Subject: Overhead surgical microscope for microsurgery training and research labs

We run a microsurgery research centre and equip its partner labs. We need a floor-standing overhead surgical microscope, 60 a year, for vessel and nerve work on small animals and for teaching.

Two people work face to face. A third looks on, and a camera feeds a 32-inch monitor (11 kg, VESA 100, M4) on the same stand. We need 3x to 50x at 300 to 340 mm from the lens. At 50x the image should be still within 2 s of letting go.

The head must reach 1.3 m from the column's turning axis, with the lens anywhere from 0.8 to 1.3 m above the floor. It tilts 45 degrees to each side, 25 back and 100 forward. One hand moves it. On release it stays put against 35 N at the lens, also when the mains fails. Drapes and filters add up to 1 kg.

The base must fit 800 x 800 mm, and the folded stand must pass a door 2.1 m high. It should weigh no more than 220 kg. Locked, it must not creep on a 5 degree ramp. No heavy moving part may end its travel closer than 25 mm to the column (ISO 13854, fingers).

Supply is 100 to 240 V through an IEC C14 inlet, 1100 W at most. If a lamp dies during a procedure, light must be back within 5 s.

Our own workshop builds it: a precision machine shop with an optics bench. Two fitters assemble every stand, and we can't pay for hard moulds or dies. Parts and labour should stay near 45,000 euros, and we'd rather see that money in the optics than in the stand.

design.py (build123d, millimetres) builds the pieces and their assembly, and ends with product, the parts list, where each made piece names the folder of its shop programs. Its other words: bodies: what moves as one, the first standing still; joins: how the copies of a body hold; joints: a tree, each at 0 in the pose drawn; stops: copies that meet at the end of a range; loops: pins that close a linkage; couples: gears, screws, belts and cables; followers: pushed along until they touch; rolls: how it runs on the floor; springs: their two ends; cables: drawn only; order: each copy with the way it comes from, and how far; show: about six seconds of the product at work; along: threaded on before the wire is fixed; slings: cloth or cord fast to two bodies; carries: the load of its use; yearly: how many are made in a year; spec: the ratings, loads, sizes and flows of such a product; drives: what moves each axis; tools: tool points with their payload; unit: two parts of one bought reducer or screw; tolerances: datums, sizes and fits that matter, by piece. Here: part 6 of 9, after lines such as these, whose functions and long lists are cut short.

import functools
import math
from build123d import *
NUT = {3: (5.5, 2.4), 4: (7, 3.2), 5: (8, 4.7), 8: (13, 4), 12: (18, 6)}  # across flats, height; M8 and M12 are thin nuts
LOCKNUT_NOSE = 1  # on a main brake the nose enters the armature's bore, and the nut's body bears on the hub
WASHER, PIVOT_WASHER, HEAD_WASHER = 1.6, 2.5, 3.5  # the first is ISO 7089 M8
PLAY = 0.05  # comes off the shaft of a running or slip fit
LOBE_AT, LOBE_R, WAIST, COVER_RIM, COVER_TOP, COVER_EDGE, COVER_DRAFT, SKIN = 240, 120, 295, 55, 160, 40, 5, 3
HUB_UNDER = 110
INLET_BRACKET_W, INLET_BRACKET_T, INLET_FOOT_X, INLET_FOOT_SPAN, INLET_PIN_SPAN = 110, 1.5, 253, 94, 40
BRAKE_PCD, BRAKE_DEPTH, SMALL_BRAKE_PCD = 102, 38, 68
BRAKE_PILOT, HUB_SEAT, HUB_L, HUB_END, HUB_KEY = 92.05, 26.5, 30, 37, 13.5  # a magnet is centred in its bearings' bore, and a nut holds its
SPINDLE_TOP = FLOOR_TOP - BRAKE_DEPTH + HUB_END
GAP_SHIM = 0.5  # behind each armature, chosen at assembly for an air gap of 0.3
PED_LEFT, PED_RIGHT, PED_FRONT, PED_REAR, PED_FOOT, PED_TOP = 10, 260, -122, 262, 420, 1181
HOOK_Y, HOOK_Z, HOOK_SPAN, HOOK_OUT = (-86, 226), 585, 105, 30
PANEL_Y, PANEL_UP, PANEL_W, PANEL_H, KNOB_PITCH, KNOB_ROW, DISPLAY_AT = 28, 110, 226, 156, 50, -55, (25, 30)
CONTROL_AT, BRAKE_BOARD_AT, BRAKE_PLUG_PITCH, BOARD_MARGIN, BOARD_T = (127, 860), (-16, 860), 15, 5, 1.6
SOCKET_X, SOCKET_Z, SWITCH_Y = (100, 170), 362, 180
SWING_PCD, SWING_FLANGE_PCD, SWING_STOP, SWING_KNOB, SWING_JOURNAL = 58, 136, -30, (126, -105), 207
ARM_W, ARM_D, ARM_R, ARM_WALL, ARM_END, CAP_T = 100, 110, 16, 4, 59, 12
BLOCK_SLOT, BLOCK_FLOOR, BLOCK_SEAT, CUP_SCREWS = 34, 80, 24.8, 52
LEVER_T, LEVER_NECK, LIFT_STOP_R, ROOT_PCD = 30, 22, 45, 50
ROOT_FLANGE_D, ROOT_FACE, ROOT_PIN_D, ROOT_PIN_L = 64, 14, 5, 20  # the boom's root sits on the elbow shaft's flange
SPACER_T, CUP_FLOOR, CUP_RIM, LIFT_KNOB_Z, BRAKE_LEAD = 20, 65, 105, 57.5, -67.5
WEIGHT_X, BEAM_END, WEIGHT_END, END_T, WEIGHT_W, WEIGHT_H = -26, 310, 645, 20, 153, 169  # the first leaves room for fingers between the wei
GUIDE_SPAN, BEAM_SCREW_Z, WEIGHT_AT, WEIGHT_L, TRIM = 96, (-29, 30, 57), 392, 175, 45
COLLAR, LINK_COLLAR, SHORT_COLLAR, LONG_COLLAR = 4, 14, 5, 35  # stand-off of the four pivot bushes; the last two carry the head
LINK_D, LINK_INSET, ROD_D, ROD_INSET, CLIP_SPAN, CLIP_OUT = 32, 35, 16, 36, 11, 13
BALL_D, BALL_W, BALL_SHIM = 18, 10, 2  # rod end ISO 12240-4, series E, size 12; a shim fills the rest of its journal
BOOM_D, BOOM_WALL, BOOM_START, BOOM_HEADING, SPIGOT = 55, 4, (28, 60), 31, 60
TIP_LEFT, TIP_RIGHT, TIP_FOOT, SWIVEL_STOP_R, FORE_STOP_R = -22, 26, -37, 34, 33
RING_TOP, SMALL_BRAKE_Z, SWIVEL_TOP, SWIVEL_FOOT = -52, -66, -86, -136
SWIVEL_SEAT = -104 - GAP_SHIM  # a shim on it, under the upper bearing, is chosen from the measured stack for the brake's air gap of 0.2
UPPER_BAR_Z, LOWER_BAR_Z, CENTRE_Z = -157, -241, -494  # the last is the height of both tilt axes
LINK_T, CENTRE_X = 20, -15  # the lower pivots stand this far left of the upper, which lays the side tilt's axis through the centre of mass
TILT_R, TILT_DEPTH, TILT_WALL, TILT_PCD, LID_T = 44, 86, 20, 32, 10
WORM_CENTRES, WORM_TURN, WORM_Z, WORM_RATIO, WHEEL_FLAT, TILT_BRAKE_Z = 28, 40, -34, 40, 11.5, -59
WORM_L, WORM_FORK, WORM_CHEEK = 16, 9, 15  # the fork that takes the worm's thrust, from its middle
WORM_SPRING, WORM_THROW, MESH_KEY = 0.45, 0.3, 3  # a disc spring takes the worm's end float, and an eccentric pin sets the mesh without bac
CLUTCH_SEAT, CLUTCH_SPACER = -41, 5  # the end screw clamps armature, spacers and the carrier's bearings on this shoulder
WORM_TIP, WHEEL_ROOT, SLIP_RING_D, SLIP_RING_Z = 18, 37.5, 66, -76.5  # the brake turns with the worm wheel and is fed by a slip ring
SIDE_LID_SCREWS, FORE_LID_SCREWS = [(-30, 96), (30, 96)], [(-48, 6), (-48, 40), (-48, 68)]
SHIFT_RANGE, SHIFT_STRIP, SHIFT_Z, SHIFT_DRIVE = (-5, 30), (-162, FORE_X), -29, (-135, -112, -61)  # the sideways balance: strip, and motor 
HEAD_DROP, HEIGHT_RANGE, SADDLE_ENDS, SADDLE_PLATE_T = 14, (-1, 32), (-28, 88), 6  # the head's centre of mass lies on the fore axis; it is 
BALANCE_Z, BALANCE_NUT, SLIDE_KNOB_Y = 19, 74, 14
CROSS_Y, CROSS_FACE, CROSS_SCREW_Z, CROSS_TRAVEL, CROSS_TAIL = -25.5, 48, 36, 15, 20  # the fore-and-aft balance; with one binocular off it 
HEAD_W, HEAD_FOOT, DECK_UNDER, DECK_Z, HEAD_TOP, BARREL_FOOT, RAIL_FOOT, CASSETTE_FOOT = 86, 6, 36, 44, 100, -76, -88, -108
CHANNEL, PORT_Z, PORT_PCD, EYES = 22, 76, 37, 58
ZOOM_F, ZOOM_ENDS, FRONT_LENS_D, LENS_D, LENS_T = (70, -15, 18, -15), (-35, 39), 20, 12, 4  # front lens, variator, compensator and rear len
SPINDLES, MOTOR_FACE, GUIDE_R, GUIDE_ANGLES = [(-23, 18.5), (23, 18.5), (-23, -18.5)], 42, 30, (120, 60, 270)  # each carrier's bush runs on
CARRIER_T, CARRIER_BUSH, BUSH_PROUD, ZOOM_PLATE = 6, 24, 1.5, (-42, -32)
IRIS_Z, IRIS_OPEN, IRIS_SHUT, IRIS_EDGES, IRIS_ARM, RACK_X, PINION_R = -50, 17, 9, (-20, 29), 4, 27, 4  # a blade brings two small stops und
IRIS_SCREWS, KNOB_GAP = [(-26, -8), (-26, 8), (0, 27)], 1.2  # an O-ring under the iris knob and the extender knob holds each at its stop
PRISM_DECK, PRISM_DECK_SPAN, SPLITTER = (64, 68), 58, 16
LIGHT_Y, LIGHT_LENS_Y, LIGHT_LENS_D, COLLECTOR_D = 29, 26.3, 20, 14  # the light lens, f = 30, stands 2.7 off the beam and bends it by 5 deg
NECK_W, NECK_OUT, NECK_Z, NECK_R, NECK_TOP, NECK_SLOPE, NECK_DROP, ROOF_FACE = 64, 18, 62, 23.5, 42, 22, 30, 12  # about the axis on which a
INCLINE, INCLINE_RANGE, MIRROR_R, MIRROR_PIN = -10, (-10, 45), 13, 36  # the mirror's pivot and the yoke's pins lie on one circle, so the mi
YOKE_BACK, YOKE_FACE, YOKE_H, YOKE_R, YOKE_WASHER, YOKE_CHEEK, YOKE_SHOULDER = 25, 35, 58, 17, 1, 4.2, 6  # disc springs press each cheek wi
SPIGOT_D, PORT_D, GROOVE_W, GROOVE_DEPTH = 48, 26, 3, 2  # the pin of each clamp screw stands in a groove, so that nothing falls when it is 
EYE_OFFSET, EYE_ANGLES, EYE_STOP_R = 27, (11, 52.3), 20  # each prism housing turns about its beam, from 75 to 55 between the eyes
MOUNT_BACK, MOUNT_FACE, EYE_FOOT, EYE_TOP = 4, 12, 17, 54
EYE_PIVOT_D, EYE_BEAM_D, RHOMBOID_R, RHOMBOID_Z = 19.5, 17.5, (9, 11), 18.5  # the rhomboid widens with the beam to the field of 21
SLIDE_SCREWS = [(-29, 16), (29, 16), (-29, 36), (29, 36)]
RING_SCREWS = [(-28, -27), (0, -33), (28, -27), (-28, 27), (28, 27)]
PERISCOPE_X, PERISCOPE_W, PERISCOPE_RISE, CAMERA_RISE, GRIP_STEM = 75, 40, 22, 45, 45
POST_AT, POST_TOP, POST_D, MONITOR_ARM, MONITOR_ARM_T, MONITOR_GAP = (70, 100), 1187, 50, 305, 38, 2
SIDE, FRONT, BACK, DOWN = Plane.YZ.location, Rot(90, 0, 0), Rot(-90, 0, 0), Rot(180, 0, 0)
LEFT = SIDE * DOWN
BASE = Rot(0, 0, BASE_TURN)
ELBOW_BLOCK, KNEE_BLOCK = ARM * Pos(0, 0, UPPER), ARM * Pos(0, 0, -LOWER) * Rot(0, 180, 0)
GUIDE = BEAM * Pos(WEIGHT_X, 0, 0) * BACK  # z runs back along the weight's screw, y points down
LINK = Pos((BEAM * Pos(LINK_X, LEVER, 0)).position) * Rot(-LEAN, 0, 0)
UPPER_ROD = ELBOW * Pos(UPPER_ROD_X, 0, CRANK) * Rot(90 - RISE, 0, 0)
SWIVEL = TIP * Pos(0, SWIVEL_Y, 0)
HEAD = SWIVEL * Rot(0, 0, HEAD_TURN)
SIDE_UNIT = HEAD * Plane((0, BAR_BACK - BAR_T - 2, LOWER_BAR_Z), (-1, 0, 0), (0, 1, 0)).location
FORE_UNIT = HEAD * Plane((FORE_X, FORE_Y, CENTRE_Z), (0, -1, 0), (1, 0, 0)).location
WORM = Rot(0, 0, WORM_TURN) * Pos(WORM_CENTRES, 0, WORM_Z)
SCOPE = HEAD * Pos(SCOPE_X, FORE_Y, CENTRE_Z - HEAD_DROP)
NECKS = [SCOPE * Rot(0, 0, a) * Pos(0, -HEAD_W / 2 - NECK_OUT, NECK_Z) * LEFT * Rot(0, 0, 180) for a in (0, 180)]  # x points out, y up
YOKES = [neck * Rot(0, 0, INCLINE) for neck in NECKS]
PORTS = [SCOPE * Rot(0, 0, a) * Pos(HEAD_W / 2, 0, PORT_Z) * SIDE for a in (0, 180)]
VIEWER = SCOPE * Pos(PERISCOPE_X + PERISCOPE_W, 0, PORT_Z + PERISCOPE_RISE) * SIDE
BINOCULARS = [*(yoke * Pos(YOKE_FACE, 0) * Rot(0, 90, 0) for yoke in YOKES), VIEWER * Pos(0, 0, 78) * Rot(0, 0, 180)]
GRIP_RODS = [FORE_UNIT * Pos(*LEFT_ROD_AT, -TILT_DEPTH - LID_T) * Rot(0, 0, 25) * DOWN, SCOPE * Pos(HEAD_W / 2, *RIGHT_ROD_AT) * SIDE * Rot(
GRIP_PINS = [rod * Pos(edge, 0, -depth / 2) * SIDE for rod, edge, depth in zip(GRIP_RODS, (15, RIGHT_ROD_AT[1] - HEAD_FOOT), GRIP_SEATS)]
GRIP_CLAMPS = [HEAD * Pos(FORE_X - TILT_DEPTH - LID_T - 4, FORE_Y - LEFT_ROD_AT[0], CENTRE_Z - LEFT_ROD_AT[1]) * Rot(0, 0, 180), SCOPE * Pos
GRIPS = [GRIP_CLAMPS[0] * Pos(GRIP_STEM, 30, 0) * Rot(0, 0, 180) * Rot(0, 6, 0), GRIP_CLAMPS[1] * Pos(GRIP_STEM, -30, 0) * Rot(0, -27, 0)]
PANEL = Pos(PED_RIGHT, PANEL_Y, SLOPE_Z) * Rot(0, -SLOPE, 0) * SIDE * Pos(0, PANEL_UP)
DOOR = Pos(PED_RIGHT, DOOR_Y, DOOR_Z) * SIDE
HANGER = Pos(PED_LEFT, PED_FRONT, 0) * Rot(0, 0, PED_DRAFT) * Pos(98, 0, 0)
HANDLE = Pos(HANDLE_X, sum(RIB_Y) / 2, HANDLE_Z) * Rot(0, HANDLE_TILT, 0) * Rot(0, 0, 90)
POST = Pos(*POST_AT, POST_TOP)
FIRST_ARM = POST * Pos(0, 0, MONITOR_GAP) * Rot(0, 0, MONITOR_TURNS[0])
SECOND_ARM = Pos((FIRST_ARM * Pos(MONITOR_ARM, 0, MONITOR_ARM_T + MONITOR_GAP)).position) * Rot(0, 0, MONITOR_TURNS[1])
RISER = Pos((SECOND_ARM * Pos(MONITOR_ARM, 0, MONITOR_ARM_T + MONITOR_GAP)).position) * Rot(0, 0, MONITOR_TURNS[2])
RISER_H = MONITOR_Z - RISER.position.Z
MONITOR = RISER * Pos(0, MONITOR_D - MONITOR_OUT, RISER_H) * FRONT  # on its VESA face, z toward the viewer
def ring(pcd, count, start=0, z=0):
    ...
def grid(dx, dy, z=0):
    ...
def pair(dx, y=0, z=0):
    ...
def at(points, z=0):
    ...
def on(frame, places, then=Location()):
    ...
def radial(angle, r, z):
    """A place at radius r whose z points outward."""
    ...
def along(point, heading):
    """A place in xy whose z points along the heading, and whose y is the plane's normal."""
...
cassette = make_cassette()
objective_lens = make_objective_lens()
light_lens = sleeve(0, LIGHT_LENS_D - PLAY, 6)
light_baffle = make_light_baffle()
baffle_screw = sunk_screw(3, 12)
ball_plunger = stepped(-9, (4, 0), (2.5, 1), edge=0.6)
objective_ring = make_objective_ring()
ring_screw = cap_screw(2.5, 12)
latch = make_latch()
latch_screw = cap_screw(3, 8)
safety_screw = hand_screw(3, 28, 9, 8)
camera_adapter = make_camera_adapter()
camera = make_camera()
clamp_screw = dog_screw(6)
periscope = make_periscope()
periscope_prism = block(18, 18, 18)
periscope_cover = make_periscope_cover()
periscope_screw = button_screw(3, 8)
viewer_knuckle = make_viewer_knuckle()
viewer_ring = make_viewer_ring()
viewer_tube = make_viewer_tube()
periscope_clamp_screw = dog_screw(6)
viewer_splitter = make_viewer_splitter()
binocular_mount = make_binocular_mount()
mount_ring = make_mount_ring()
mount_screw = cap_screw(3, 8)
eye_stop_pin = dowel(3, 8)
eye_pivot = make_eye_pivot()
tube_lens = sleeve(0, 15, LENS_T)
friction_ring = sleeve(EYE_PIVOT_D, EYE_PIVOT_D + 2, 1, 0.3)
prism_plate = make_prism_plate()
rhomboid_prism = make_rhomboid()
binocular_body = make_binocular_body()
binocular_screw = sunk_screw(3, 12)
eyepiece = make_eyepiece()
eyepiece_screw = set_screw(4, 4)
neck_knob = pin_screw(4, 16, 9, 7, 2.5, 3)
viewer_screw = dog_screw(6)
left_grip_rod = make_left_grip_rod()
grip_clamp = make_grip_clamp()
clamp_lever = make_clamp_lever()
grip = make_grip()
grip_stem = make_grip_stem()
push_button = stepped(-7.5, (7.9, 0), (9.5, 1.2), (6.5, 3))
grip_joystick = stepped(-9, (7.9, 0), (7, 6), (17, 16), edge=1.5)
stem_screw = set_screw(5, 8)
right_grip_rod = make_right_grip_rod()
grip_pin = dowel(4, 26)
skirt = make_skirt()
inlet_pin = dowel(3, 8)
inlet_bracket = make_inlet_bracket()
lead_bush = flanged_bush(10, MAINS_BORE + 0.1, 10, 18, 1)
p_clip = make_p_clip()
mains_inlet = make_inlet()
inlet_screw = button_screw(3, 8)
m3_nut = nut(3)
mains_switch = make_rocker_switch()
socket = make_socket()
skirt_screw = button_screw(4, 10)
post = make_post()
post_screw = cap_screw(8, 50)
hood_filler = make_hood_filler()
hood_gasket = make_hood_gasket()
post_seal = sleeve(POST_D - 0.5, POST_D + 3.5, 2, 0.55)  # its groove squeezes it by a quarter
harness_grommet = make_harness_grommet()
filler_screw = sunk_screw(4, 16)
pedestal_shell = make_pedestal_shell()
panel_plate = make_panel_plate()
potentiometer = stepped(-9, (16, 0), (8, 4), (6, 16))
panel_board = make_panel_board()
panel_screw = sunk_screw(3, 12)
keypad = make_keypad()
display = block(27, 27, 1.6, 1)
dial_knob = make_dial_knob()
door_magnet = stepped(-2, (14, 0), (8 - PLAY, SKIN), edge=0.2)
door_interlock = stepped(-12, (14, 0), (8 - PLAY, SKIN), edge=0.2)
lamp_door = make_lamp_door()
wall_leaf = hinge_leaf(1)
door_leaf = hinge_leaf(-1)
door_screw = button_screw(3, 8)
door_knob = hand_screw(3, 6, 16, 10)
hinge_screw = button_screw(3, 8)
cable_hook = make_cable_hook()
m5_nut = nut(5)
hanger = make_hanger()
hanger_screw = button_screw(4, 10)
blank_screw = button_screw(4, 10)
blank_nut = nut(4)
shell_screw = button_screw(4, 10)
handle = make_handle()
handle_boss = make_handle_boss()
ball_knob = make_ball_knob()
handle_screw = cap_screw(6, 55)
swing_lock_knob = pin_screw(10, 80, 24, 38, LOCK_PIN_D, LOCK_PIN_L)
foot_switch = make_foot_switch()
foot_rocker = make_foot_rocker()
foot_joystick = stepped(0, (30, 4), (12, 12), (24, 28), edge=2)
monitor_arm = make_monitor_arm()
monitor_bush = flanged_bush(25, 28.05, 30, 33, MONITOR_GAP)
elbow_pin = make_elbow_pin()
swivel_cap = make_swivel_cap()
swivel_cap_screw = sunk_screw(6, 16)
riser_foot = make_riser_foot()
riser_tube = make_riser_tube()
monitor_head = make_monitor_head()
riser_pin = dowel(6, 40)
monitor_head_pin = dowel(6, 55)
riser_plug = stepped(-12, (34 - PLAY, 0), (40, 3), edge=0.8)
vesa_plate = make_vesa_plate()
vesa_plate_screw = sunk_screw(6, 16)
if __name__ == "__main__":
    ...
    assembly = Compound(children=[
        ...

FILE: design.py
        BOOM_AXIS * Pos(0, 0, BLOCK_SEAT) * block_bearing_inner_ring,  # Block bearing inner ring-2
        BOOM_AXIS * Pos(0, 0, BLOCK_SEAT) * block_bearing_outer_ring,  # Block bearing outer ring-2
        BOOM_AXIS * Pos(0, 0, BLOCK_SEAT + 13) * block_locknut,  # Block locknut-1
        *[p * lever_key for p in on(BOOM_AXIS, LEVER_KEYS, radial(0, 11, 0))],  # Lever key
        BOOM_AXIS * LEVER_SCREW * Pos(0, 0, -4) * lever_screw,  # Lever screw-1
        KNEE_BLOCK * knee_block,  # Knee block-1
        BEAM_AXIS * weight_beam,  # Weight beam-1
        BEAM_AXIS * Pos(0, 0, -BLOCK_SEAT - 13) * block_bearing_inner_ring,  # Block bearing inner ring-3
        BEAM_AXIS * Pos(0, 0, -BLOCK_SEAT - 13) * block_bearing_outer_ring,  # Block bearing outer ring-3
        BEAM_AXIS * knee_shaft,  # Knee shaft-1
        BEAM_AXIS * Pos(0, 0, BLOCK_SEAT) * block_bearing_inner_ring,  # Block bearing inner ring-4
        BEAM_AXIS * Pos(0, 0, BLOCK_SEAT) * block_bearing_outer_ring,  # Block bearing outer ring-4
        BEAM_AXIS * Pos(0, 0, BLOCK_SEAT + 13) * block_locknut,  # Block locknut-2
        BEAM_AXIS * Pos(0, -30) * BACK * cross_pin_piece,  # Cross pin-1
        *[p * lift_stop_pin for p in on(KNEE_BLOCK * SIDE * Pos(0, 0, -45), LIFT_STOPS)],  # Lift stop pin
        *[p * block_screw for p in [end * Pos(0, ARM_D / 2) * hole * BACK for end in (ELBOW_BLOCK, KNEE_BLOCK) for hole in BLOCK_SCREWS]],  # Block screw
        ELBOW_BLOCK * Pos(0, 0, ARM_END) * arm_cap,  # Arm cap-1
        *[p * arm_cap_screw for p in on(ELBOW_BLOCK * Pos(0, 0, ARM_END + 4), END_SCREWS)],  # M8x20 screw
        KNEE_BLOCK * Pos(0, 0, ARM_END) * arm_spacer,  # Arm spacer-1
        KNEE_BLOCK * Pos(0, 0, ARM_END + SPACER_T) * end_weight,  # End weight-1
        *[p * end_weight_screw for p in on(KNEE_BLOCK * Pos(0, 0, ARM_END + SPACER_T + 55), END_SCREWS)],  # End weight screw
        BEAM_AXIS * radial(0, 8.5, BRAKE_DEPTH - CUP_RIM - HUB_KEY) * brake_key,  # Brake key-3
        KNEE_BLOCK * SIDE * brake_cup,  # Brake cup-1
        *[p * brake_cup_screw for p in on(KNEE_BLOCK * SIDE, grid(CUP_SCREWS, CUP_SCREWS, CUP_FLOOR - 7))],  # M6x25 screw
        KNEE_BRAKE * brake_magnet,  # Brake magnet-3
        BEAM_AXIS * Pos(0, 0, -CUP_RIM) * DOWN * brake_armature,  # Brake armature-3
        BEAM_AXIS * Pos(0, 0, BRAKE_DEPTH - CUP_RIM) * gap_shim,  # Gap shim-3
        BEAM_AXIS * Pos(0, 0, BRAKE_DEPTH - CUP_RIM - HUB_L + LOCKNUT_NOSE) * DOWN * brake_locknut,  # M20 locknut-3
        *[p * brake_screw for p in on(KNEE_BRAKE, BRAKE_SCREWS)],  # Brake screw
        KNEE_BRAKE * brake_cap,  # Brake cap-1
        *[p * brake_cap_screw for p in on(KNEE_BRAKE, ring(BRAKE_PCD, 4, 0, 10))],  # Brake screw
        LOCK_KNOBS["lift"] * lift_lock_knob,  # Lift lock knob-1
        *[p * link_bush for p in LINK_PIVOTS],  # Link bush
        LINK * link_tube,  # Link tube-1
        *[p * link_eye for p in LINK_ENDS],  # Link eye
        *[p * link_pin for p in on(Location(), LINK_ENDS, Pos(0, -22.5, LINK_INSET + 22) * BACK)],  # Link pin
        *[p * pivot_bearing_inner_ring for p in stack(LINK_PIVOTS, LINK_COLLAR)],  # Pivot bearing inner ring
        *[p * pivot_bearing_outer_ring for p in stack(LINK_PIVOTS, LINK_COLLAR)],  # Pivot bearing outer ring
        *[p * pivot_washer for p in on(Location(), LINK_PIVOTS, Pos(0, 0, LINK_COLLAR + 12))],  # Pivot washer
        *[p * link_pivot_screw for p in on(Location(), LINK_PIVOTS, Pos(0, 0, LINK_COLLAR + 12 + PIVOT_WASHER))],  # Link pivot screw
        CRANK_PLANE * bell_crank,  # Bell crank-1
        *[p * pivot_bush_piece for p in [LOWER_PIVOTS[1], UPPER_PIVOTS[0]]],  # Pivot bush
        *[p * root_pin for p in on(BOOM_PLANE * Pos(0, 0, ROOT_FACE + ROOT_PIN_L / 2), ROOT_PINS, DOWN)],  # Root pin
        ARM_AXIS * Pos(0, 0, -ARM_W / 2) * DOWN * hub_plate,  # Hub plate-1
        KNEE_BLOCK * LEFT * Pos(0, 0, ARM_W / 2) * knee_plug,  # Knee plug-1
        *[p * hub_screw for p in on(ARM_AXIS * DOWN, ring(SWING_PCD, 6, 0, ARM_W / 2 + 4))],  # Hub screw
        LOWER_PIVOTS[1] * Pos(0, 0, COLLAR + 12) * pivot_washer,  # Pivot washer-4
        LOWER_PIVOTS[1] * Pos(0, 0, COLLAR + 12 + PIVOT_WASHER) * pivot_screw,  # M8x30 dome screw-6
        GUIDE * Pos(0, 0, BEAM_END) * trim_motor,  # Trim motor-1
        GUIDE * Pos(0, 0, BEAM_END) * trim_motor_shaft,  # Trim motor shaft-1
        GUIDE * Pos(-21, 0, BEAM_END - 14) * LEFT * trim_motor_screw,  # Trim motor screw-1
        GUIDE * Pos(0, 0, BEAM_END) * front_plate,  # Front plate-1
        GUIDE * Pos(0, 0, BEAM_END + END_T - 6) * screw_bearing_inner_ring,  # Pivot bearing inner ring-5
        GUIDE * Pos(0, 0, BEAM_END + END_T - 6) * screw_bearing_outer_ring,  # Pivot bearing outer ring-5
        *[p * weight_guide for p in on(GUIDE, pair(GUIDE_SPAN, 0, BEAM_END + END_T - 12))],  # Weight guide
        *[p * guide_screw for p in on(GUIDE * Pos(0, 0, BEAM_END), pair(GUIDE_SPAN), DOWN)],  # M10x25 screw
        *[p * beam_screw for p in on(GUIDE, at([(0, -z) for z in BEAM_SCREW_Z], BEAM_END + END_T - 9))],  # M8x25 screw
        GUIDE * Pos(48, -55, WEIGHT_AT - TRIM - 41) * limit_switch,  # Limit switch-1
        WEIGHT * moving_weight,  # Moving weight-1
        *[p * guide_bush for p in on(WEIGHT, pair(GUIDE_SPAN, 0, 25), DOWN) + on(WEIGHT, pair(GUIDE_SPAN, 0, WEIGHT_L - 25))],  # Guide bush
        GUIDE * lead_screw,  # Lead screw-1
        WEIGHT * DOWN * lead_nut,  # Lead nut-1
        *[p * lead_nut_screw for p in on(WEIGHT * DOWN, ring(38, 3, 90, 8))],  # M5x14 screw
        REAR_PLATE * rear_plate,  # Rear plate-1
        REAR_PLATE * Pos(0, 0, END_T - 6) * screw_bearing_inner_ring,  # Pivot bearing inner ring-6
        REAR_PLATE * Pos(0, 0, END_T - 6) * screw_bearing_outer_ring,  # Pivot bearing outer ring-6
        *[p * guide_screw for p in on(REAR_PLATE, pair(GUIDE_SPAN), DOWN)],  # M10x25 screw
        GUIDE * Pos(-48, -55, WEIGHT_AT + WEIGHT_L + TRIM + 1) * limit_switch,  # Limit switch-2
        *[p * weight_cover for p in [GUIDE, GUIDE * Rot(0, 0, 180)]],  # Weight cover
        *[p * weight_cover_screw for p in [GUIDE * Rot(0, 0, a) * Pos(0, WEIGHT_H / 2 + 1.5) * hole * BACK for a in (0, 180) for hole in COVER_SCREWS]],  # M4x8 dome screw
        UPPER_ROD * upper_rod,  # Upper rod-1
        *[p * cable_clip for p in CLIPS],  # Cable clip
        *[p * rod_nut for p in on(Location(), UPPER_ENDS, Pos(0, 0, ROD_INSET - NUT[12][1]))],  # Rod nut
        *[p * rod_end for p in on(Location(), UPPER_ENDS, SIDE)],  # Rod end
        *[p * rod_end_ball for p in on(Location(), UPPER_ENDS, SIDE)],  # Rod end ball
        *[p * rod_shim for p in on(Location(), UPPER_ENDS, Pos(BALL_W / 2, 0) * SIDE)],  # Rod shim
        UPPER_PIVOTS[0] * Pos(0, 0, COLLAR + 12) * pivot_washer,  # Pivot washer-5
        UPPER_PIVOTS[0] * Pos(0, 0, COLLAR + 12 + PIVOT_WASHER) * pivot_screw,  # M8x30 dome screw-7
        BOOM_PLANE * boom,  # Boom-1
        BOOM_PLANE * boom_root,  # Boom root-1
        BOOM_PLANE * boom_tip,  # Boom tip-1
        *[p * boom_pin for p in on(BOOM_PLANE, BOOM_PINS, Pos(0, 0, -BOOM_D / 2))],  # Boom pin
        TIP_AXIS * tip_axle,  # Tip axle-1
        TIP_AXIS * tip_link,  # Tip link-1
        TIP_AXIS * Pos(0, 0, TIP_LEFT + 9) * DOWN * tip_bearing_inner_ring,  # Tip bearing inner ring-1
        TIP_AXIS * Pos(0, 0, TIP_LEFT + 9) * DOWN * tip_bearing_outer_ring,  # Tip bearing outer ring-1
        TIP_AXIS * tip_spacer,  # Tip spacer-1
        TIP_AXIS * Pos(0, 0, TIP_RIGHT - 9) * tip_bearing_inner_ring,  # Tip bearing inner ring-2
        TIP_AXIS * Pos(0, 0, TIP_RIGHT - 9) * tip_bearing_outer_ring,  # Tip bearing outer ring-2
        UPPER_PIVOTS[1] * link_bush,  # Link bush-3
        TIP_AXIS * Pos(0, 0, TIP_RIGHT) * tip_washer,  # Tip washer-1
        TIP_AXIS * Pos(0, 0, TIP_RIGHT + 3) * tip_screw,  # Tip screw-1
        *[p * boom_root_screw for p in on(BOOM_PLANE * DOWN, ring(ROOT_PCD, 8, 0, 14))],  # Boom root screw
        UPPER_PIVOTS[1] * Pos(0, 0, LINK_COLLAR + 12) * pivot_washer,  # Pivot washer-6
        UPPER_PIVOTS[1] * Pos(0, 0, LINK_COLLAR + 12 + PIVOT_WASHER) * link_pivot_screw,  # Link pivot screw-3
        SWIVEL * swivel_spindle,  # Swivel spindle-1
        *[p * swivel_spindle_screw for p in on(SWIVEL * Pos(0, 0, RING_TOP + 8), SWIVEL_SCREWS, DOWN)],  # Swivel spindle screw
        SWIVEL * Pos(0, -SWIVEL_STOP_R, RING_TOP - 7) * stop_pin,  # Stop pin-1
        SWIVEL * radial(0, 5.5, SWIVEL_KEY) * small_brake_key,  # Small brake key-1
        HEAD * swivel_housing,  # Swivel housing-1
        HEAD * Pos(0, 0, SWIVEL_SEAT) * gap_shim,  # Gap shim-4
        *[p * swivel_bearing_inner_ring for p in [HEAD * Pos(0, 0, SWIVEL_SEAT + GAP_SHIM), HEAD * Pos(0, 0, -112) * DOWN]],  # Swivel bearing inner ring
        *[p * swivel_bearing_outer_ring for p in [HEAD * Pos(0, 0, SWIVEL_SEAT + GAP_SHIM), HEAD * Pos(0, 0, -112) * DOWN]],  # Swivel bearing outer ring
        HEAD * swivel_ring,  # Swivel ring-1
        HEAD * Pos(0, 0, SMALL_BRAKE_Z) * small_brake_magnet,  # Small brake magnet-1
        SWIVEL * Pos(0, 0, SMALL_BRAKE_Z) * small_brake_armature,  # Small brake armature-1
        *[p * swivel_brake_screw for p in on(HEAD * Pos(0, 0, SMALL_BRAKE_Z + 4), SMALL_BRAKE_SCREWS)],  # Swivel brake screw
        HEAD * radial(90, 29, RING_TOP - 5) * stop_pin,  # Stop pin-2
        SWIVEL * Pos(0, 0, -122) * DOWN * swivel_locknut,  # Swivel locknut-1
        SIDE_UNIT * side_housing,  # Side housing-1
        *[p * tilt_bearing_inner_ring for p in [SIDE_UNIT * Pos(0, 0, -7), SIDE_UNIT * Pos(0, 0, 7 - TILT_WALL) * DOWN]],  # Tilt bearing inner ring
        *[p * tilt_bearing_outer_ring for p in [SIDE_UNIT * Pos(0, 0, -7), SIDE_UNIT * Pos(0, 0, 7 - TILT_WALL) * DOWN]],  # Tilt bearing outer ring
        SIDE_UNIT * tilt_shaft,  # Tilt shaft-1
        SIDE_UNIT * Pos(0, 0, -TILT_WALL) * DOWN * tilt_locknut,  # M20 locknut-4
        SIDE_UNIT * WORM * motor_block,  # Motor block-1
        SIDE_UNIT * WORM * WORM_PIN * Pos(0, -WORM_THROW) * mesh_pin,  # Mesh pin-1
        SIDE_UNIT * WORM * Pos(0, WORM_FORK) * FRONT * worm_bush,  # Worm bush-1
        SIDE_UNIT * WORM * Pos(0, -WORM_FORK - WORM_SPRING) * BACK * worm_bush,  # Worm bush-2
        SIDE_UNIT * WORM * Pos(0, -WORM_L / 2) * FRONT * disc_spring,  # Disc spring-1
        SIDE_UNIT * WORM * FRONT * worm,  # Worm-1
        SIDE_UNIT * WORM * FRONT * tilt_motor,  # Tilt motor-1
        SIDE_UNIT * WORM * FRONT * tilt_motor_shaft,  # Tilt motor shaft-1
        SIDE_UNIT * WORM * Pos(-21, 37) * LEFT * tilt_motor_screw,  # Tilt motor screw-1

        *[p * motor_block_screw for p in on(SIDE_UNIT * Pos(0, 0, WORM_Z - 8), MOTOR_SCREWS, DOWN)],  # Motor block screw
        SIDE_UNIT * clutch_carrier,  # Clutch carrier-1
        *[p * clutch_bearing_inner_ring for p in on(SIDE_UNIT, CLUTCH_BEARINGS)],  # Clutch bearing inner ring
        *[p * clutch_bearing_outer_ring for p in on(SIDE_UNIT, CLUTCH_BEARINGS)],  # Clutch bearing outer ring
        *[p * clutch_spacer for p in on(SIDE_UNIT, CLUTCH_BEARINGS, Pos(0, 0, -CLUTCH_SPACER))],  # Clutch spacer
        SIDE_UNIT * Pos(0, 0, WORM_Z - 5) * worm_wheel,  # Worm wheel-1
        SIDE_UNIT * Pos(0, 0, TILT_BRAKE_Z) * small_brake_magnet,  # Small brake magnet-2
        SIDE_UNIT * Pos(0, 0, TILT_BRAKE_Z) * small_brake_armature,  # Small brake armature-2
        *[p * clutch_screw for p in on(SIDE_UNIT * Pos(0, 0, TILT_BRAKE_Z), SMALL_BRAKE_SCREWS, DOWN)],  # M4x10 screw
        SIDE_UNIT * radial(0, 5.5, TILT_BRAKE_Z - 15) * small_brake_key,  # Small brake key-2
        SIDE_UNIT * Pos(0, 0, TILT_BRAKE_Z - 28) * DOWN * shaft_washer,  # Shaft washer-1
        SIDE_UNIT * Pos(0, 0, TILT_BRAKE_Z - 30) * DOWN * shaft_end_screw,  # M5x12 black screw-9
        SIDE_UNIT * side_lid,  # Side lid-1
        *[p * lid_screw for p in on(SIDE_UNIT * Pos(0, 0, 5 - TILT_DEPTH - LID_T), at(SIDE_LID_SCREWS), DOWN)],  # M4x14 screw
        SIDE_UNIT * SIDE_STOP * Pos(0, 0, -9) * stop_pin,  # Stop pin-3
        SIDE_UNIT * Pos(0, -26, 1 - TILT_DEPTH - LID_T) * DOWN * balance_switch,  # Balance switch-1
        *[p * swivel_screw for p in on(HEAD, SWIVEL_FIXINGS)],  # Swivel screw
        BARS * Pos(0, LOWER_BAR_Z) * lower_bar,  # Lower bar-1
        *[p * tilt_flange_screw for p in on(BARS * Pos(0, LOWER_BAR_Z) * DOWN, ring(TILT_PCD, 4, 45))],  # M5x14 screw
        BAR_PIVOT * pivot_bush_piece,  # Pivot bush-4
        BARS * Pos(0, UPPER_BAR_Z) * upper_bar,  # Upper bar-1
        *[p * pivot_bearing_inner_ring for p in stack([BAR_PIVOT], COLLAR)],  # Pivot bearing inner ring
        *[p * pivot_bearing_outer_ring for p in stack([BAR_PIVOT], COLLAR)],  # Pivot bearing outer ring
        BAR_PIVOT * Pos(0, 0, COLLAR + 12) * pivot_washer,  # Pivot washer-7
        BAR_PIVOT * Pos(0, 0, COLLAR + 12 + PIVOT_WASHER) * pivot_screw,  # M8x30 dome screw-8
        *[p * short_bush for p in SECOND_PIVOTS],  # Short bush
        *[p * long_bush for p in C_PIVOTS],  # Long bush
        BARS * Pos(0, 0, 2 - SHORT_COLLAR - LINK_T) * second_link,  # Second link-1
        *[p * head_bearing_inner_ring for p in stack(SECOND_PIVOTS, SHORT_COLLAR, 9)],  # Head bearing inner ring
        *[p * head_bearing_outer_ring for p in stack(SECOND_PIVOTS, SHORT_COLLAR, 9)],  # Head bearing outer ring
        *[p * head_washer for p in on(Location(), SECOND_PIVOTS, Pos(0, 0, SHORT_COLLAR + 18))],  # Head washer
        *[p * short_pivot_screw for p in on(Location(), SECOND_PIVOTS, Pos(0, 0, SHORT_COLLAR + 18 + HEAD_WASHER))],  # Short pivot screw
        SCOPE * head_body,  # Head body-1
        *[p * lens_guide for p in on(SCOPE, GUIDE_RODS)],  # Lens guide
        *[p * lens_guide_screw for p in on(SCOPE * Pos(0, 0, DECK_Z), GUIDE_RODS)],  # M3x12 screw
        *[p * zoom_carrier for p in ZOOM_CARRIERS],  # Zoom carrier
        *[p * diverging_lens for p in on(ZOOM_CARRIERS[0], pair(CHANNEL, 0, -LENS_T / 2)) + on(SCOPE, pair(CHANNEL, 0, ZOOM_ENDS[1] - LENS_T / 2) + EXTENDER_LENSES[1])],  # Diverging lens
        *[p * compensator_lens for p in on(ZOOM_CARRIERS[1], pair(CHANNEL, 0, -LENS_T / 2))],  # Compensator lens
        SCOPE * zoom_plate,  # Zoom plate-1
        *[p * front_lens for p in on(SCOPE, pair(CHANNEL, 0, ZOOM_ENDS[0] - 3))],  # Front lens
        *[p * plate_screw for p in on(SCOPE, PLATE_SCREWS)],  # M3x6 set screw
        IRIS_BLADE * iris_blade,  # Iris blade-1
        IRIS_BLADE * Pos(0, 0, -0.8) * iris_cover,  # Iris cover-1
        IRIS_BLADE * Pos(RACK_X, 0.25 - IRIS_OPEN / 2) * DOWN * iris_rack,  # Iris rack-1
        SCOPE * IRIS * iris_pinion,  # Iris pinion-1
        *[p * knob_ring for p in on(Location(), [SCOPE * IRIS, LID * Pos(0, 0, 14)], Pos(0, 0, -0.2))],  # Knob ring
        CARRIERS[2] * focus_carrier,  # Focus carrier-1
        CARRIERS[2] * Pos(0, 0, -2) * focus_lens,  # Focus lens-1
        *[p * spindle_nut for p in [place * Pos(*spindle, -CARRIER_T / 2) for place, spindle in zip(CARRIERS, SPINDLES)]],  # Spindle nut
        *[p * stop_collar for p in STOP_COLLARS],  # Clamp collar
        SCOPE * extender_turret,  # Extender turret-1
        SCOPE * extender_shaft,  # Extender shaft-1
        *[p * extender_lens for p in on(SCOPE, EXTENDER_LENSES[0])],  # Extender lens
        SCOPE * EXTENDER_PIN * Pos(0, 0, -5) * extender_pin,  # Dowel 3x8-1
        SCOPE * prism_deck,  # Prism deck-1
        SCOPE * Pos(0, LIGHT_Y, BARREL_FOOT - 3) * collector_lens,  # Collector lens-1
        *[p * carrier_bush for p in CARRIER_BUSHES],  # Carrier bush
        *[p * lens_motor for p in LENS_MOTORS],  # Lens motor
        *[p * lens_spindle for p in LENS_MOTORS],  # Lens spindle
        SCOPE * barrel,  # Barrel-1
        SCOPE * objective_rail,  # Objective rail-1
        *[p * rail_screw for p in on(SCOPE * Pos(0, 0, RAIL_FOOT + 4), GUIDE_RODS, DOWN)],  # M3x12 sunk screw
        SCOPE * IRIS * Pos(0, 0, KNOB_GAP) * iris_knob,  # Iris knob-1
        SCOPE * radial(90, HEAD_W / 2, BARREL_FOOT + 16) * light_guide_ferrule,  # Light guide ferrule-1
        *[p * beam_splitter for p in on(SCOPE, pair(CHANNEL, 0, PRISM_DECK[1]))],  # Beam splitter
        LID * head_lid,  # Head lid-1
        *[p * lid_insert for p in LID_POSTS],  # Lid insert
        LID * Pos(0, 0, 6) * DOWN * head_board,  # Head board-1
        *[p * board_screw for p in on(Location(), LID_POSTS, Pos(0, 0, BOARD_T))],  # Board screw
        LID * Pos(0, 0, 14 + KNOB_GAP) * extender_knob,  # Extender knob-1
        *[p * head_lid_screw for p in on(LID, ring(104, 4, 45, 8))],  # M3x14 screw
        *[p * port_ring for p in PORTS],  # Port ring
        *[p * port_screw for p in [port * hole for port in PORTS for hole in ring(PORT_PCD, 2, 0, 4)]],  # M3x12 screw
        *[p * neck for p in NECKS],  # Neck
        *[p * neck_screw for p in [place * hole * Pos(0, 0, 7) for place in NECKS for hole in NECK_HOLES]],  # M3x12 screw
        *[p * roof_prism for p in [place * Pos(0, NECK_DROP, z) for place in NECKS for z in (-CHANNEL / 2, CHANNEL / 2)]],  # Roof prism
        *[p * neck_cover for p in on(Location(), NECKS, NECK_LID)],  # Neck cover
        *[p * mirror_carrier for p in MIRRORS],  # Mirror carrier
        *[p * neck_mirror for p in on(Location(), MIRRORS, Pos(MIRROR_R - 2.2, 0) * SIDE)],  # Neck mirror
        *[p * mirror_pin for p in [place * MIRROR_PIVOT * side * Pos(0, 0, NECK_W / 2 - 26) for place in NECKS for side in NECK_SIDES]],  # Dowel 4x26
        *[p * yoke for p in YOKES],  # Yoke
        *[p * yoke_visor for p in YOKES],  # Yoke visor
        *[p * yoke_pin for p in [place * YOKE_PIN * side * Pos(0, 0, YOKE_W / 2 - 16) for place in YOKES for side in NECK_SIDES]],  # Dowel 3x16
        *[p * friction_washer for p in on(Location(), YOKE_SIDES, Pos(0, 0, NECK_W / 2))],  # Friction washer
        *[p * shoulder_screw for p in on(Location(), YOKE_SIDES, Pos(0, 0, NECK_W / 2 + YOKE_SHOULDER))],  # Shoulder screw
        *[p * bellows for p in NECKS],  # Bellows
        SLIDE * head_slide,  # Head slide-1
        SLIDE * cross_slide,  # Cross slide-1
        *[p * slide_screw for p in on(SLIDE * DOWN, at(SLIDE_SCREWS, -CROSS_FACE - 10))],  # M5x14 screw
        SLIDE * GIB_SCREW * gib_screw,  # M4x4 set screw-1
        FORE_UNIT * fore_housing,  # Fore housing-1
        *[p * tilt_bearing_inner_ring for p in [FORE_UNIT * Pos(0, 0, -7), FORE_UNIT * Pos(0, 0, 7 - TILT_WALL) * DOWN]],  # Tilt bearing inner ring
        *[p * tilt_bearing_outer_ring for p in [FORE_UNIT * Pos(0, 0, -7), FORE_UNIT * Pos(0, 0, 7 - TILT_WALL) * DOWN]],  # Tilt bearing outer ring
        FORE_UNIT * tilt_shaft,  # Tilt shaft-2
        FORE_UNIT * Pos(0, 0, -TILT_WALL) * DOWN * tilt_locknut,  # M20 locknut-5
        FORE_UNIT * WORM * motor_block,  # Motor block-2
        FORE_UNIT * WORM * WORM_PIN * Pos(0, -WORM_THROW) * mesh_pin,  # Mesh pin-2
        FORE_UNIT * WORM * Pos(0, WORM_FORK) * FRONT * worm_bush,  # Worm bush-3
        FORE_UNIT * WORM * Pos(0, -WORM_FORK - WORM_SPRING) * BACK * worm_bush,  # Worm bush-4
        FORE_UNIT * WORM * Pos(0, -WORM_L / 2) * FRONT * disc_spring,  # Disc spring-2
        FORE_UNIT * WORM * FRONT * worm,  # Worm-2
        FORE_UNIT * WORM * FRONT * tilt_motor,  # Tilt motor-2
        FORE_UNIT * WORM * FRONT * tilt_motor_shaft,  # Tilt motor shaft-2
        FORE_UNIT * WORM * Pos(-21, 37) * LEFT * tilt_motor_screw,  # Tilt motor screw-2
        *[p * motor_block_screw for p in on(FORE_UNIT * Pos(0, 0, WORM_Z - 8), MOTOR_SCREWS, DOWN)],  # Motor block screw
        FORE_UNIT * clutch_carrier,  # Clutch carrier-2
        *[p * clutch_bearing_inner_ring for p in on(FORE_UNIT, CLUTCH_BEARINGS)],  # Clutch bearing inner ring
        *[p * clutch_bearing_outer_ring for p in on(FORE_UNIT, CLUTCH_BEARINGS)],  # Clutch bearing outer ring
        *[p * clutch_spacer for p in on(FORE_UNIT, CLUTCH_BEARINGS, Pos(0, 0, -CLUTCH_SPACER))],  # Clutch spacer
        FORE_UNIT * Pos(0, 0, WORM_Z - 5) * worm_wheel,  # Worm wheel-2
        FORE_UNIT * Pos(0, 0, TILT_BRAKE_Z) * small_brake_magnet,  # Small brake magnet-3
        FORE_UNIT * Pos(0, 0, TILT_BRAKE_Z) * small_brake_armature,  # Small brake armature-3
        *[p * clutch_screw for p in on(FORE_UNIT * Pos(0, 0, TILT_BRAKE_Z), SMALL_BRAKE_SCREWS, DOWN)],  # M4x10 screw
        FORE_UNIT * radial(0, 5.5, TILT_BRAKE_Z - 15) * small_brake_key,  # Small brake key-3
        FORE_UNIT * Pos(0, 0, TILT_BRAKE_Z - 28) * DOWN * shaft_washer,  # Shaft washer-2
        FORE_UNIT * Pos(0, 0, TILT_BRAKE_Z - 30) * DOWN * shaft_end_screw,  # M5x12 black screw-10
        FORE_UNIT * fore_lid,  # Fore lid-1
        *[p * lid_screw for p in on(FORE_UNIT * Pos(0, 0, 5 - TILT_DEPTH - LID_T), at(FORE_LID_SCREWS), DOWN)],  # M4x14 screw
        *[p * slip_ring for p in on(Location(), TILT_UNITS, Pos(0, 0, SLIP_RING_Z))],  # Slip ring
        *[p * brush_block for p in on(Location(), TILT_UNITS, Pos(0, 0, -TILT_DEPTH))],  # Brush block
        *[p * brush_screw for p in [unit * Pos(0, 0, 4 - TILT_DEPTH - LID_T) * hole * DOWN for unit in TILT_UNITS for hole in BRUSH_SCREWS]],  # M3x12 screw
        BARS * Pos(0, CENTRE_Z) * lower_link,  # Lower link-1
        STRIP * shift_strip,  # Shift strip-1
        *[p * lower_link_screw for p in on(STRIP, STRIP_SCREWS, DOWN)],  # M5x16 sunk screw
        SHIFT_MOTOR_FACE * shift_motor,  # Shift motor-1
        SHIFT_MOTOR_FACE * shift_spindle,  # Shift spindle-1
        BARS * Pos(SHIFT_DRIVE[1], CENTRE_Z + SHIFT_DRIVE[2], -2) * shift_nut,  # Shift nut-1
        FORE_UNIT * saddle,  # Saddle-1
        FORE_UNIT * Pos(0, FORE_STOP_R, -5) * stop_pin,  # Stop pin-4
        *[p * tilt_flange_screw for p in on(FORE_UNIT, ring(TILT_PCD, 4, 45, 17))],  # M5x14 screw
        SADDLE_PLATES[0] * saddle_cap,  # Saddle cap-1
        SADDLE_PLATES[1] * saddle_foot,  # Saddle foot-1
        *[p * saddle_screw for p in on(SADDLE_PLATES[0] * Pos(0, 0, SADDLE_PLATE_T), SADDLE_SCREWS) + on(SADDLE_PLATES[1] * Pos(0, 0, -SADDLE_PLATE_T), SADDLE_SCREWS, DOWN)],  # M4x16 sunk screw
        BALANCE_SCREW * balance_screw,  # Balance screw-1
        SADDLE_PLATES[1] * Pos(0, BALANCE_Z, 2 * PLAY) * balance_collar,  # Clamp collar-4
        FORE_UNIT * Pos(0, BALANCE_NUT, BALANCE_Z - 5) * Rot(0, 0, 90) * balance_nut,  # Balance nut-1
        SLIDE * CROSS_SCREW * balance_screw,  # Balance screw-2
        SLIDE * CROSS_SCREW * Pos(0, 0, -8 - 2 * PLAY) * balance_collar,  # Clamp collar-5
        SLIDE * Pos(0, CROSS_Y, CROSS_SCREW_Z - 5) * balance_nut,  # Balance nut-2
        *[p * disc_spring for p in [side * Pos(0, 0, YOKE_W / 2 - 0.2 + 0.35 * k) for side in YOKE_SIDES for k in (0, 1)]],  # Disc spring
        FORE_UNIT * Pos(36.6, SLIDE_KNOB_Y, 27) * SIDE * slide_knob,  # Slide knob-1
        BARS * Pos(0, 0, 2 - LONG_COLLAR - LINK_T) * c_arm,  # C arm-1
        *[p * head_bearing_inner_ring for p in stack(C_PIVOTS, LONG_COLLAR, 9)],  # Head bearing inner ring
        *[p * head_bearing_outer_ring for p in stack(C_PIVOTS, LONG_COLLAR, 9)],  # Head bearing outer ring
        *[p * head_washer for p in on(Location(), C_PIVOTS, Pos(0, 0, LONG_COLLAR + 18))],  # Head washer
        *[p * long_pivot_screw for p in on(Location(), C_PIVOTS, Pos(0, 0, LONG_COLLAR + 18 + HEAD_WASHER))],  # Long pivot screw
        CRANK_PIVOT * short_bush,  # Short bush-3
        *[p * head_bearing_inner_ring for p in stack([CRANK_PIVOT], SHORT_COLLAR, 9)],  # Head bearing inner ring
        *[p * head_bearing_outer_ring for p in stack([CRANK_PIVOT], SHORT_COLLAR, 9)],  # Head bearing outer ring
        CRANK_PIVOT * Pos(0, 0, SHORT_COLLAR + 18) * head_washer,  # Head washer-6
        CRANK_PIVOT * Pos(0, 0, SHORT_COLLAR + 18 + HEAD_WASHER) * short_pivot_screw,  # Short pivot screw-3
        SCOPE * cassette,  # Cassette-1
        SCOPE * Pos(0, 0, CASSETTE_FOOT) * objective_lens,  # Objective lens-1
        SCOPE * Pos(0, LIGHT_LENS_Y, CASSETTE_FOOT) * light_lens,  # Light lens-1
        SCOPE * Pos(0, 0, CASSETTE_FOOT) * objective_ring,  # Objective ring-1
        SCOPE * Pos(0, 0, CASSETTE_FOOT) * light_baffle,  # Light baffle-1
        *[p * baffle_screw for p in on(SCOPE * Pos(0, 0, CASSETTE_FOOT), BAFFLE_HOLES)],  # M3x12 sunk screw
        SCOPE * PLUNGER * ball_plunger,  # Ball plunger-1
        *[p * ring_screw for p in on(SCOPE, at(RING_SCREWS, CASSETTE_FOOT - 6), DOWN)],  # Ring screw
        SCOPE * Pos(HEAD_W / 2, 33, CASSETTE_FOOT + 10) * SIDE * latch,  # Latch-1
        SCOPE * Pos(HEAD_W / 2 + 3, 33, CASSETTE_FOOT + 10) * SIDE * latch_screw,  # M3x8 screw-1
        SCOPE * Pos(-39.5, 34, CASSETTE_FOOT) * DOWN * safety_screw,  # Safety screw-1
        CAMERA_PORT * camera_adapter,  # Camera adapter-1
        CAMERA_PORT * Pos(0, CAMERA_RISE, 58) * camera,  # Camera-1
        CAMERA_PORT * Pos(-17, 0, 4) * LEFT * clamp_screw,  # Dog screw-1
        PERISCOPE * periscope,  # Periscope-1
        PERISCOPE * Pos(PERISCOPE_W / 2, 0, -9) * periscope_prism,  # Periscope prism-1
        PERISCOPE * Pos(PERISCOPE_W / 2, PERISCOPE_RISE) * Rot(0, 0, 90) * roof_prism,  # Roof prism-5
        PERISCOPE * Pos(0, 0, -20.5) * periscope_cover,  # Periscope cover-1
        *[p * periscope_screw for p in on(PERISCOPE, at(PERISCOPE_SCREWS, -20.5), DOWN)],  # M3x8 dome screw
        VIEWER * viewer_knuckle,  # Viewer knuckle-1
        VIEWER * viewer_ring,  # Viewer ring-1
        VIEWER * viewer_tube,  # Viewer tube-1
        *[p * periscope_clamp_screw for p in on(PERISCOPE, at([(4, 0), (PERISCOPE_W - 4, PERISCOPE_RISE)], 17))],  # Dog screw
        VIEWER * Pos(0, 0, 55) * viewer_splitter,  # Viewer splitter-1
        *[p * binocular_mount for p in BINOCULARS],  # Binocular mount
        *[p * mount_ring for p in BINOCULARS],  # Mount ring
        *[p * mount_screw for p in [binocular * Pos(0, 0, MOUNT_FACE - 3.5) * hole for binocular in BINOCULARS for hole in MOUNT_SCREWS]],  # M3x8 screw
        *[p * eye_stop_pin for p in [binocular * stop * Pos(EYE_STOP_R, 0, MOUNT_FACE - 6) for binocular in BINOCULARS for stop in EYE_STOPS]],  # Dowel 3x8
        *[p * eye_pivot for p in EYE_BODIES],  # Eye pivot
        *[p * tube_lens for p in [SCOPE * Pos(x, 0, NECK_Z + NECK_DROP) * side * Pos(0, 0, SPLITTER / 2) for x in (-CHANNEL / 2, CHANNEL / 2) for side in (FRONT, BACK)]],  # Tube lens
        PERISCOPE * Pos(PERISCOPE_W / 2 - 9, 0) * LEFT * tube_lens,  # Tube lens-5
        *[p * friction_ring for p in on(Location(), EYE_BODIES, Pos(0, 0, MOUNT_BACK + 4.2))],  # Friction ring
        *[p * prism_plate for p in EYE_BODIES],  # Prism plate
        *[p * rhomboid_prism for p in on(Location(), EYE_BODIES, Pos(0, 0, RHOMBOID_Z))],  # Rhomboid prism
        *[p * binocular_body for p in EYE_BODIES],  # Binocular body
        *[p * binocular_screw for p in [eye * Pos(0, 0, MOUNT_FACE) * hole * DOWN for eye in EYE_BODIES for hole in BINOCULAR_SCREWS]],  # M3x12 sunk screw
        *[p * eyepiece for p in on(Location(), EYE_BODIES, Pos(EYE_OFFSET, 0, EYE_TOP))],  # Eyepiece
        *[p * eyepiece_screw for p in on(Location(), EYE_BODIES, Pos(EYE_OFFSET + 19, 0, EYE_TOP - 6) * SIDE)],  # M4x4 set screw
        *[p * neck_knob for p in on(Location(), BINOCULARS[:2], Pos(SPIGOT_D / 2 - GROOVE_DEPTH + 16, 0, -5) * SIDE)],  # Neck knob
        VIEWER * radial(0, SPIGOT_D / 2 + 4, 73) * viewer_screw,  # Dog screw-4
        GRIP_RODS[0] * left_grip_rod,  # Left grip rod-1
        GRIP_CLAMPS[0] * grip_clamp,  # Grip clamp-1
        GRIP_CLAMPS[0] * Pos(14, 0, -19) * DOWN * Rot(0, 0, 90) * clamp_lever,  # Clamp lever-1
        GRIPS[0] * grip,  # Grip-1
        GRIPS[0] * BACK * grip_stem,  # Grip stem-1
        *[p * push_button for p in on(GRIPS[0], GRIP_KEYS)],  # Push button
        GRIPS[0] * GRIP_STICK * grip_joystick,  # Grip joystick-1
        GRIP_CLAMPS[0] * Pos(GRIP_STEM, 0, -14) * DOWN * stem_screw,  # Stem screw-1
        GRIP_RODS[1] * right_grip_rod,  # Right grip rod-1
        *[p * grip_pin for p in on(Location(), GRIP_PINS, DOWN)],  # Dowel 4x26
        GRIP_CLAMPS[1] * grip_clamp,  # Grip clamp-2
        GRIP_CLAMPS[1] * Pos(14, 0, -19) * DOWN * Rot(0, 0, 90) * clamp_lever,  # Clamp lever-2
        GRIPS[1] * grip,  # Grip-2
        GRIPS[1] * BACK * grip_stem,  # Grip stem-2
        *[p * push_button for p in on(GRIPS[1], GRIP_KEYS)],  # Push button
        GRIPS[1] * GRIP_STICK * grip_joystick,  # Grip joystick-2
        GRIP_CLAMPS[1] * Pos(GRIP_STEM, 0, -14) * DOWN * stem_screw,  # Stem screw-2
        Location() * skirt,  # Skirt-1

        *[p * inlet_pin for p in on(BASE, INLET_PINS, Pos(0, 0, -5))],  # Dowel 3x8
        BASE * FRONT * inlet_bracket,  # Inlet bracket-1
        BASE * INLET * mains_inlet,  # Mains inlet-1
        *[p * inlet_screw for p in on(BASE * INLET, pair(40, 0, 3))],  # M3x8 dome screw
        *[p * m3_nut for p in on(BASE * INLET, pair(40, 0, -INLET_BRACKET_T), DOWN * Rot(0, 0, 30))],  # M3 nut
        *[p * lead_bush for p in [Pos(0, 0, HUB_UNDER) * DOWN, Pos(0, 0, SPINDLE_TOP)]],  # Lead bush
        *[p * p_clip for p in P_CLIPS],  # P-clip
        Pos(244.5, SWITCH_Y, SOCKET_Z) * SIDE * mains_switch,  # Mains switch-1
        *[p * socket for p in [Pos(x, -101.5, SOCKET_Z) * FRONT for x in SOCKET_X]],  # Socket
        *[p * socket_nut for p in [Pos(x, -100, SOCKET_Z) * BACK for x in SOCKET_X]],  # Socket nut
        SKIRT_EARTH * earth_screw,  # Earth screw-2
        SKIRT_EARTH * Pos(0, 0, -1.5) * DOWN * earth_lock_washer,  # Earth lock washer-2
        SKIRT_EARTH * Pos(0, 0, -2.0) * DOWN * earth_lug,  # Earth lug-2
        SKIRT_EARTH * Pos(0, 0, -2.8) * DOWN * m4_nut,  # M4 nut-8
        *[p * skirt_screw for p in SKIRT_SCREWS],  # M4x10 black screw
        POST * post,  # Post-1
        MAIN_OUTSIDE * Pos(POST_AT[1], 1090) * DOWN * post_screw,  # Post screw-1
        Location() * hood_filler,  # Hood filler-1
        HOOD_TOP * hood_gasket,  # Hood gasket-1
        Pos(*POST_AT, POST_TOP - 4.25) * post_seal,  # Post seal-1
        Location() * harness_grommet,  # Harness grommet-1
        *[p * filler_screw for p in FILLER_SCREWS],  # M4x16 sunk screw
        Location() * pedestal_shell,  # Pedestal shell-1
        PANEL * panel_plate,  # Panel plate-1
        *[p * potentiometer for p in [PANEL * Pos(10 + k * KNOB_PITCH, KNOB_ROW) for k in (-1, 0, 1)]],  # Potentiometer
        *[p * standoff for p in on(PANEL, PANEL_POSTS, DOWN)],  # Standoff
        PANEL * Pos(0, 15, -10) * DOWN * panel_board,  # Panel board-1
        *[p * board_screw for p in on(PANEL * Pos(0, 0, -10 - BOARD_T), PANEL_POSTS, DOWN)],  # Board screw
        *[p * standoff for p in [SCOPE * place * Pos(0, 0, DECK_Z + 10 * k) for k in (0, 1) for place in pair(PRISM_DECK_SPAN)]],  # Standoff
        *[p * board_screw for p in on(SCOPE, pair(PRISM_DECK_SPAN, 0, PRISM_DECK[1] - 2)) + on(IRIS_BLADE, at(IRIS_SCREWS, -0.8), DOWN)],  # Board screw
        *[p * panel_screw for p in on(PANEL * Pos(0, 0, 4), PANEL_STUDS)],  # M3x12 sunk screw
        *[p * m3_nut for p in on(PANEL * Pos(0, 0, -SKIN), PANEL_STUDS, DOWN)],  # M3 nut
        PANEL * Pos(0, 0, 4) * keypad,  # Keypad-1
        PANEL * Pos(*DISPLAY_AT, 4) * display,  # Display-1
        *[p * dial_knob for p in [PANEL * Pos(10 + k * KNOB_PITCH, KNOB_ROW, 5) for k in (-1, 0, 1)]],  # Dial knob
        LATCH * Pos(0, 0, -SKIN) * door_magnet,  # Door magnet-1
        INTERLOCK * Pos(0, 0, -SKIN) * door_interlock,  # Door interlock-1
        DOOR * lamp_door,  # Lamp door-1
        *[p * wall_leaf for p in HINGES],  # Wall leaf
        *[p * door_leaf for p in HINGES],  # Door leaf
        *[p * door_screw for p in on(Location(), DOOR_HINGE_SCREWS, Pos(0, 0, 4))],  # M3x8 dome screw
        DOOR_KNOB * Pos(0, 0, 2) * door_knob,  # Door knob-1
        *[p * m3_nut for p in on(Location(), DOOR_HINGE_SCREWS + [DOOR_KNOB], DOWN * Rot(0, 0, 30))],  # M3 nut
        DOOR_EARTH * earth_screw,  # Earth screw-3
        DOOR_EARTH * Pos(0, 0, -2) * DOWN * earth_lock_washer,  # Earth lock washer-3
        DOOR_EARTH * Pos(0, 0, -2.5) * DOWN * earth_lug,  # Earth lug-3
        DOOR_EARTH * Pos(0, 0, -3.3) * DOWN * m4_nut,  # M4 nut-9
        *[p * earth_lock_washer for p in FRAME_EARTHS],  # Earth lock washer
        *[p * earth_lug for p in on(Location(), FRAME_EARTHS, Pos(0, 0, 0.5))],  # Earth lug
        *[p * earth_screw for p in on(Location(), FRAME_EARTHS, Pos(0, 0, 1.3))],  # Earth screw
        *[p * hinge_screw for p in on(Location(), WALL_HINGE_SCREWS, Pos(0, 0, 2))],  # M3x8 dome screw
        *[p * m3_nut for p in on(Location(), WALL_HINGE_SCREWS, Pos(0, 0, -SKIN) * DOWN)],  # M3 nut
        Pos(PED_RIGHT, HOOK_Y[0], HOOK_Z) * FRONT * cable_hook,  # Cable hook-1
        *[p * m5_nut for p in HOOK_ENDS[:2]],  # M5 nut
        Pos(PED_RIGHT, HOOK_Y[1], HOOK_Z) * FRONT * cable_hook,  # Cable hook-2
        *[p * m5_nut for p in HOOK_ENDS[2:]],  # M5 nut
        *[p * m5_nut for p in on(Location(), HOOK_ENDS, Pos(0, 0, -SKIN) * DOWN * Rot(0, 0, 30))],  # M5 nut
        HANGER * SIDE * hanger,  # Hanger-1
        *[p * hanger_screw for p in on(Location(), HANGER_SCREWS, Pos(0, 0, 2))],  # M4x10 dome screw
        *[p * m4_nut for p in on(Location(), HANGER_SCREWS, Pos(0, 0, -SKIN) * DOWN)],  # M4 nut
        *[p * blank_screw for p in BLANK_SCREWS],  # M4x10 black screw
        *[p * blank_nut for p in on(Location(), BLANK_SCREWS, Pos(0, 0, -SKIN) * DOWN)],  # M4 nut
        *[p * shell_screw for p in SHELL_SCREWS],  # M4x10 dome screw
        BASE * BASE_EARTH * ON_FOOT * earth_lock_washer,  # Earth lock washer-6
        BASE * BASE_EARTH * ON_FOOT * Pos(0, 0, 0.5) * earth_lug,  # Earth lug-6
        BASE * BASE_EARTH * ON_FOOT * Pos(0, 0, 1.3) * earth_screw,  # Earth screw-6
        *[p * earth_lock_washer for p in MAINS_SCREWS],  # Earth lock washer
        *[p * bracket_screw for p in on(Location(), MAINS_SCREWS, Pos(0, 0, 0.5))],  # M4x10 dome screw
        HANDLE * handle,  # Handle-1
        *[p * handle_boss for p in HANDLE_SEATS],  # Handle boss
        *[p * ball_knob for p in [HANDLE * along(HANDLE_LINE @ 0, 180 - HANDLE_HEADING), HANDLE * along(HANDLE_LINE @ 1, HANDLE_HEADING)]],  # Ball knob
        *[p * handle_screw for p in on(Location(), HANDLE_SEATS, Pos(0, 0, 40))],  # Handle screw
        LOCK_KNOBS["swing"] * swing_lock_knob,  # Swing lock knob-1
        FOOT_PEDAL * foot_switch,  # Foot switch-1
        *[p * foot_rocker for p in on(FOOT_PEDAL, at([(0, 56), (0, 197)], 26))],  # Foot rocker
        FOOT_PEDAL * Pos(0, 268, 32) * foot_joystick,  # Foot joystick-1
        *[p * stop_pin for p in on(POST * Pos(0, 0, -13), POST_PINS)],  # Stop pin
        FIRST_ARM * monitor_arm,  # Monitor arm-1
        FIRST_ARM * DOWN * monitor_bush,  # Monitor bush-1
        *[p * stop_pin for p in on(MONITOR_ELBOW * Pos(0, 0, -13), ARM_PINS)],  # Stop pin
        MONITOR_ELBOW * DOWN * elbow_pin,  # Elbow pin-1
        FIRST_ARM * Pos(0, 0, MONITOR_ARM_T - 6) * swivel_cap,  # Swivel cap-1
        FIRST_ARM * Pos(0, 0, MONITOR_ARM_T - 1) * swivel_cap_screw,  # M6x16 sunk screw-1
        SECOND_ARM * monitor_arm,  # Monitor arm-2
        *[p * monitor_bush for p in [SECOND_ARM * DOWN, MONITOR_WRIST]],  # Monitor bush
        *[p * stop_pin for p in on(MONITOR_WRIST * Pos(0, 0, -13), ARM_PINS)],  # Stop pin
        SECOND_ARM * Pos(0, 0, MONITOR_ARM_T - 6) * swivel_cap,  # Swivel cap-2
        SECOND_ARM * Pos(0, 0, MONITOR_ARM_T - 1) * swivel_cap_screw,  # M6x16 sunk screw-2
        RISER * riser_foot,  # Riser foot-1
        RISER * riser_tube,  # Riser tube-1
        RISER * Pos(0, 0, RISER_H) * monitor_head,  # Monitor head-1
        RISER * Pos(-20, 0, 40) * SIDE * riser_pin,  # Riser pin-1
        RISER * Pos(-27.5, 0, RISER_H) * SIDE * monitor_head_pin,  # Monitor head pin-1
        RISER * Pos(0, 0, RISER_H + 28) * riser_plug,  # Riser plug-1
        MONITOR * vesa_plate,  # Vesa plate-1
        *[p * vesa_plate_screw for p in on(MONITOR, grid(34, 34))],  # M6x16 sunk screw
        MONITOR_WRIST * Pos(0, 0, 6 - MONITOR_ARM_T) * DOWN * swivel_cap,  # Swivel cap-3
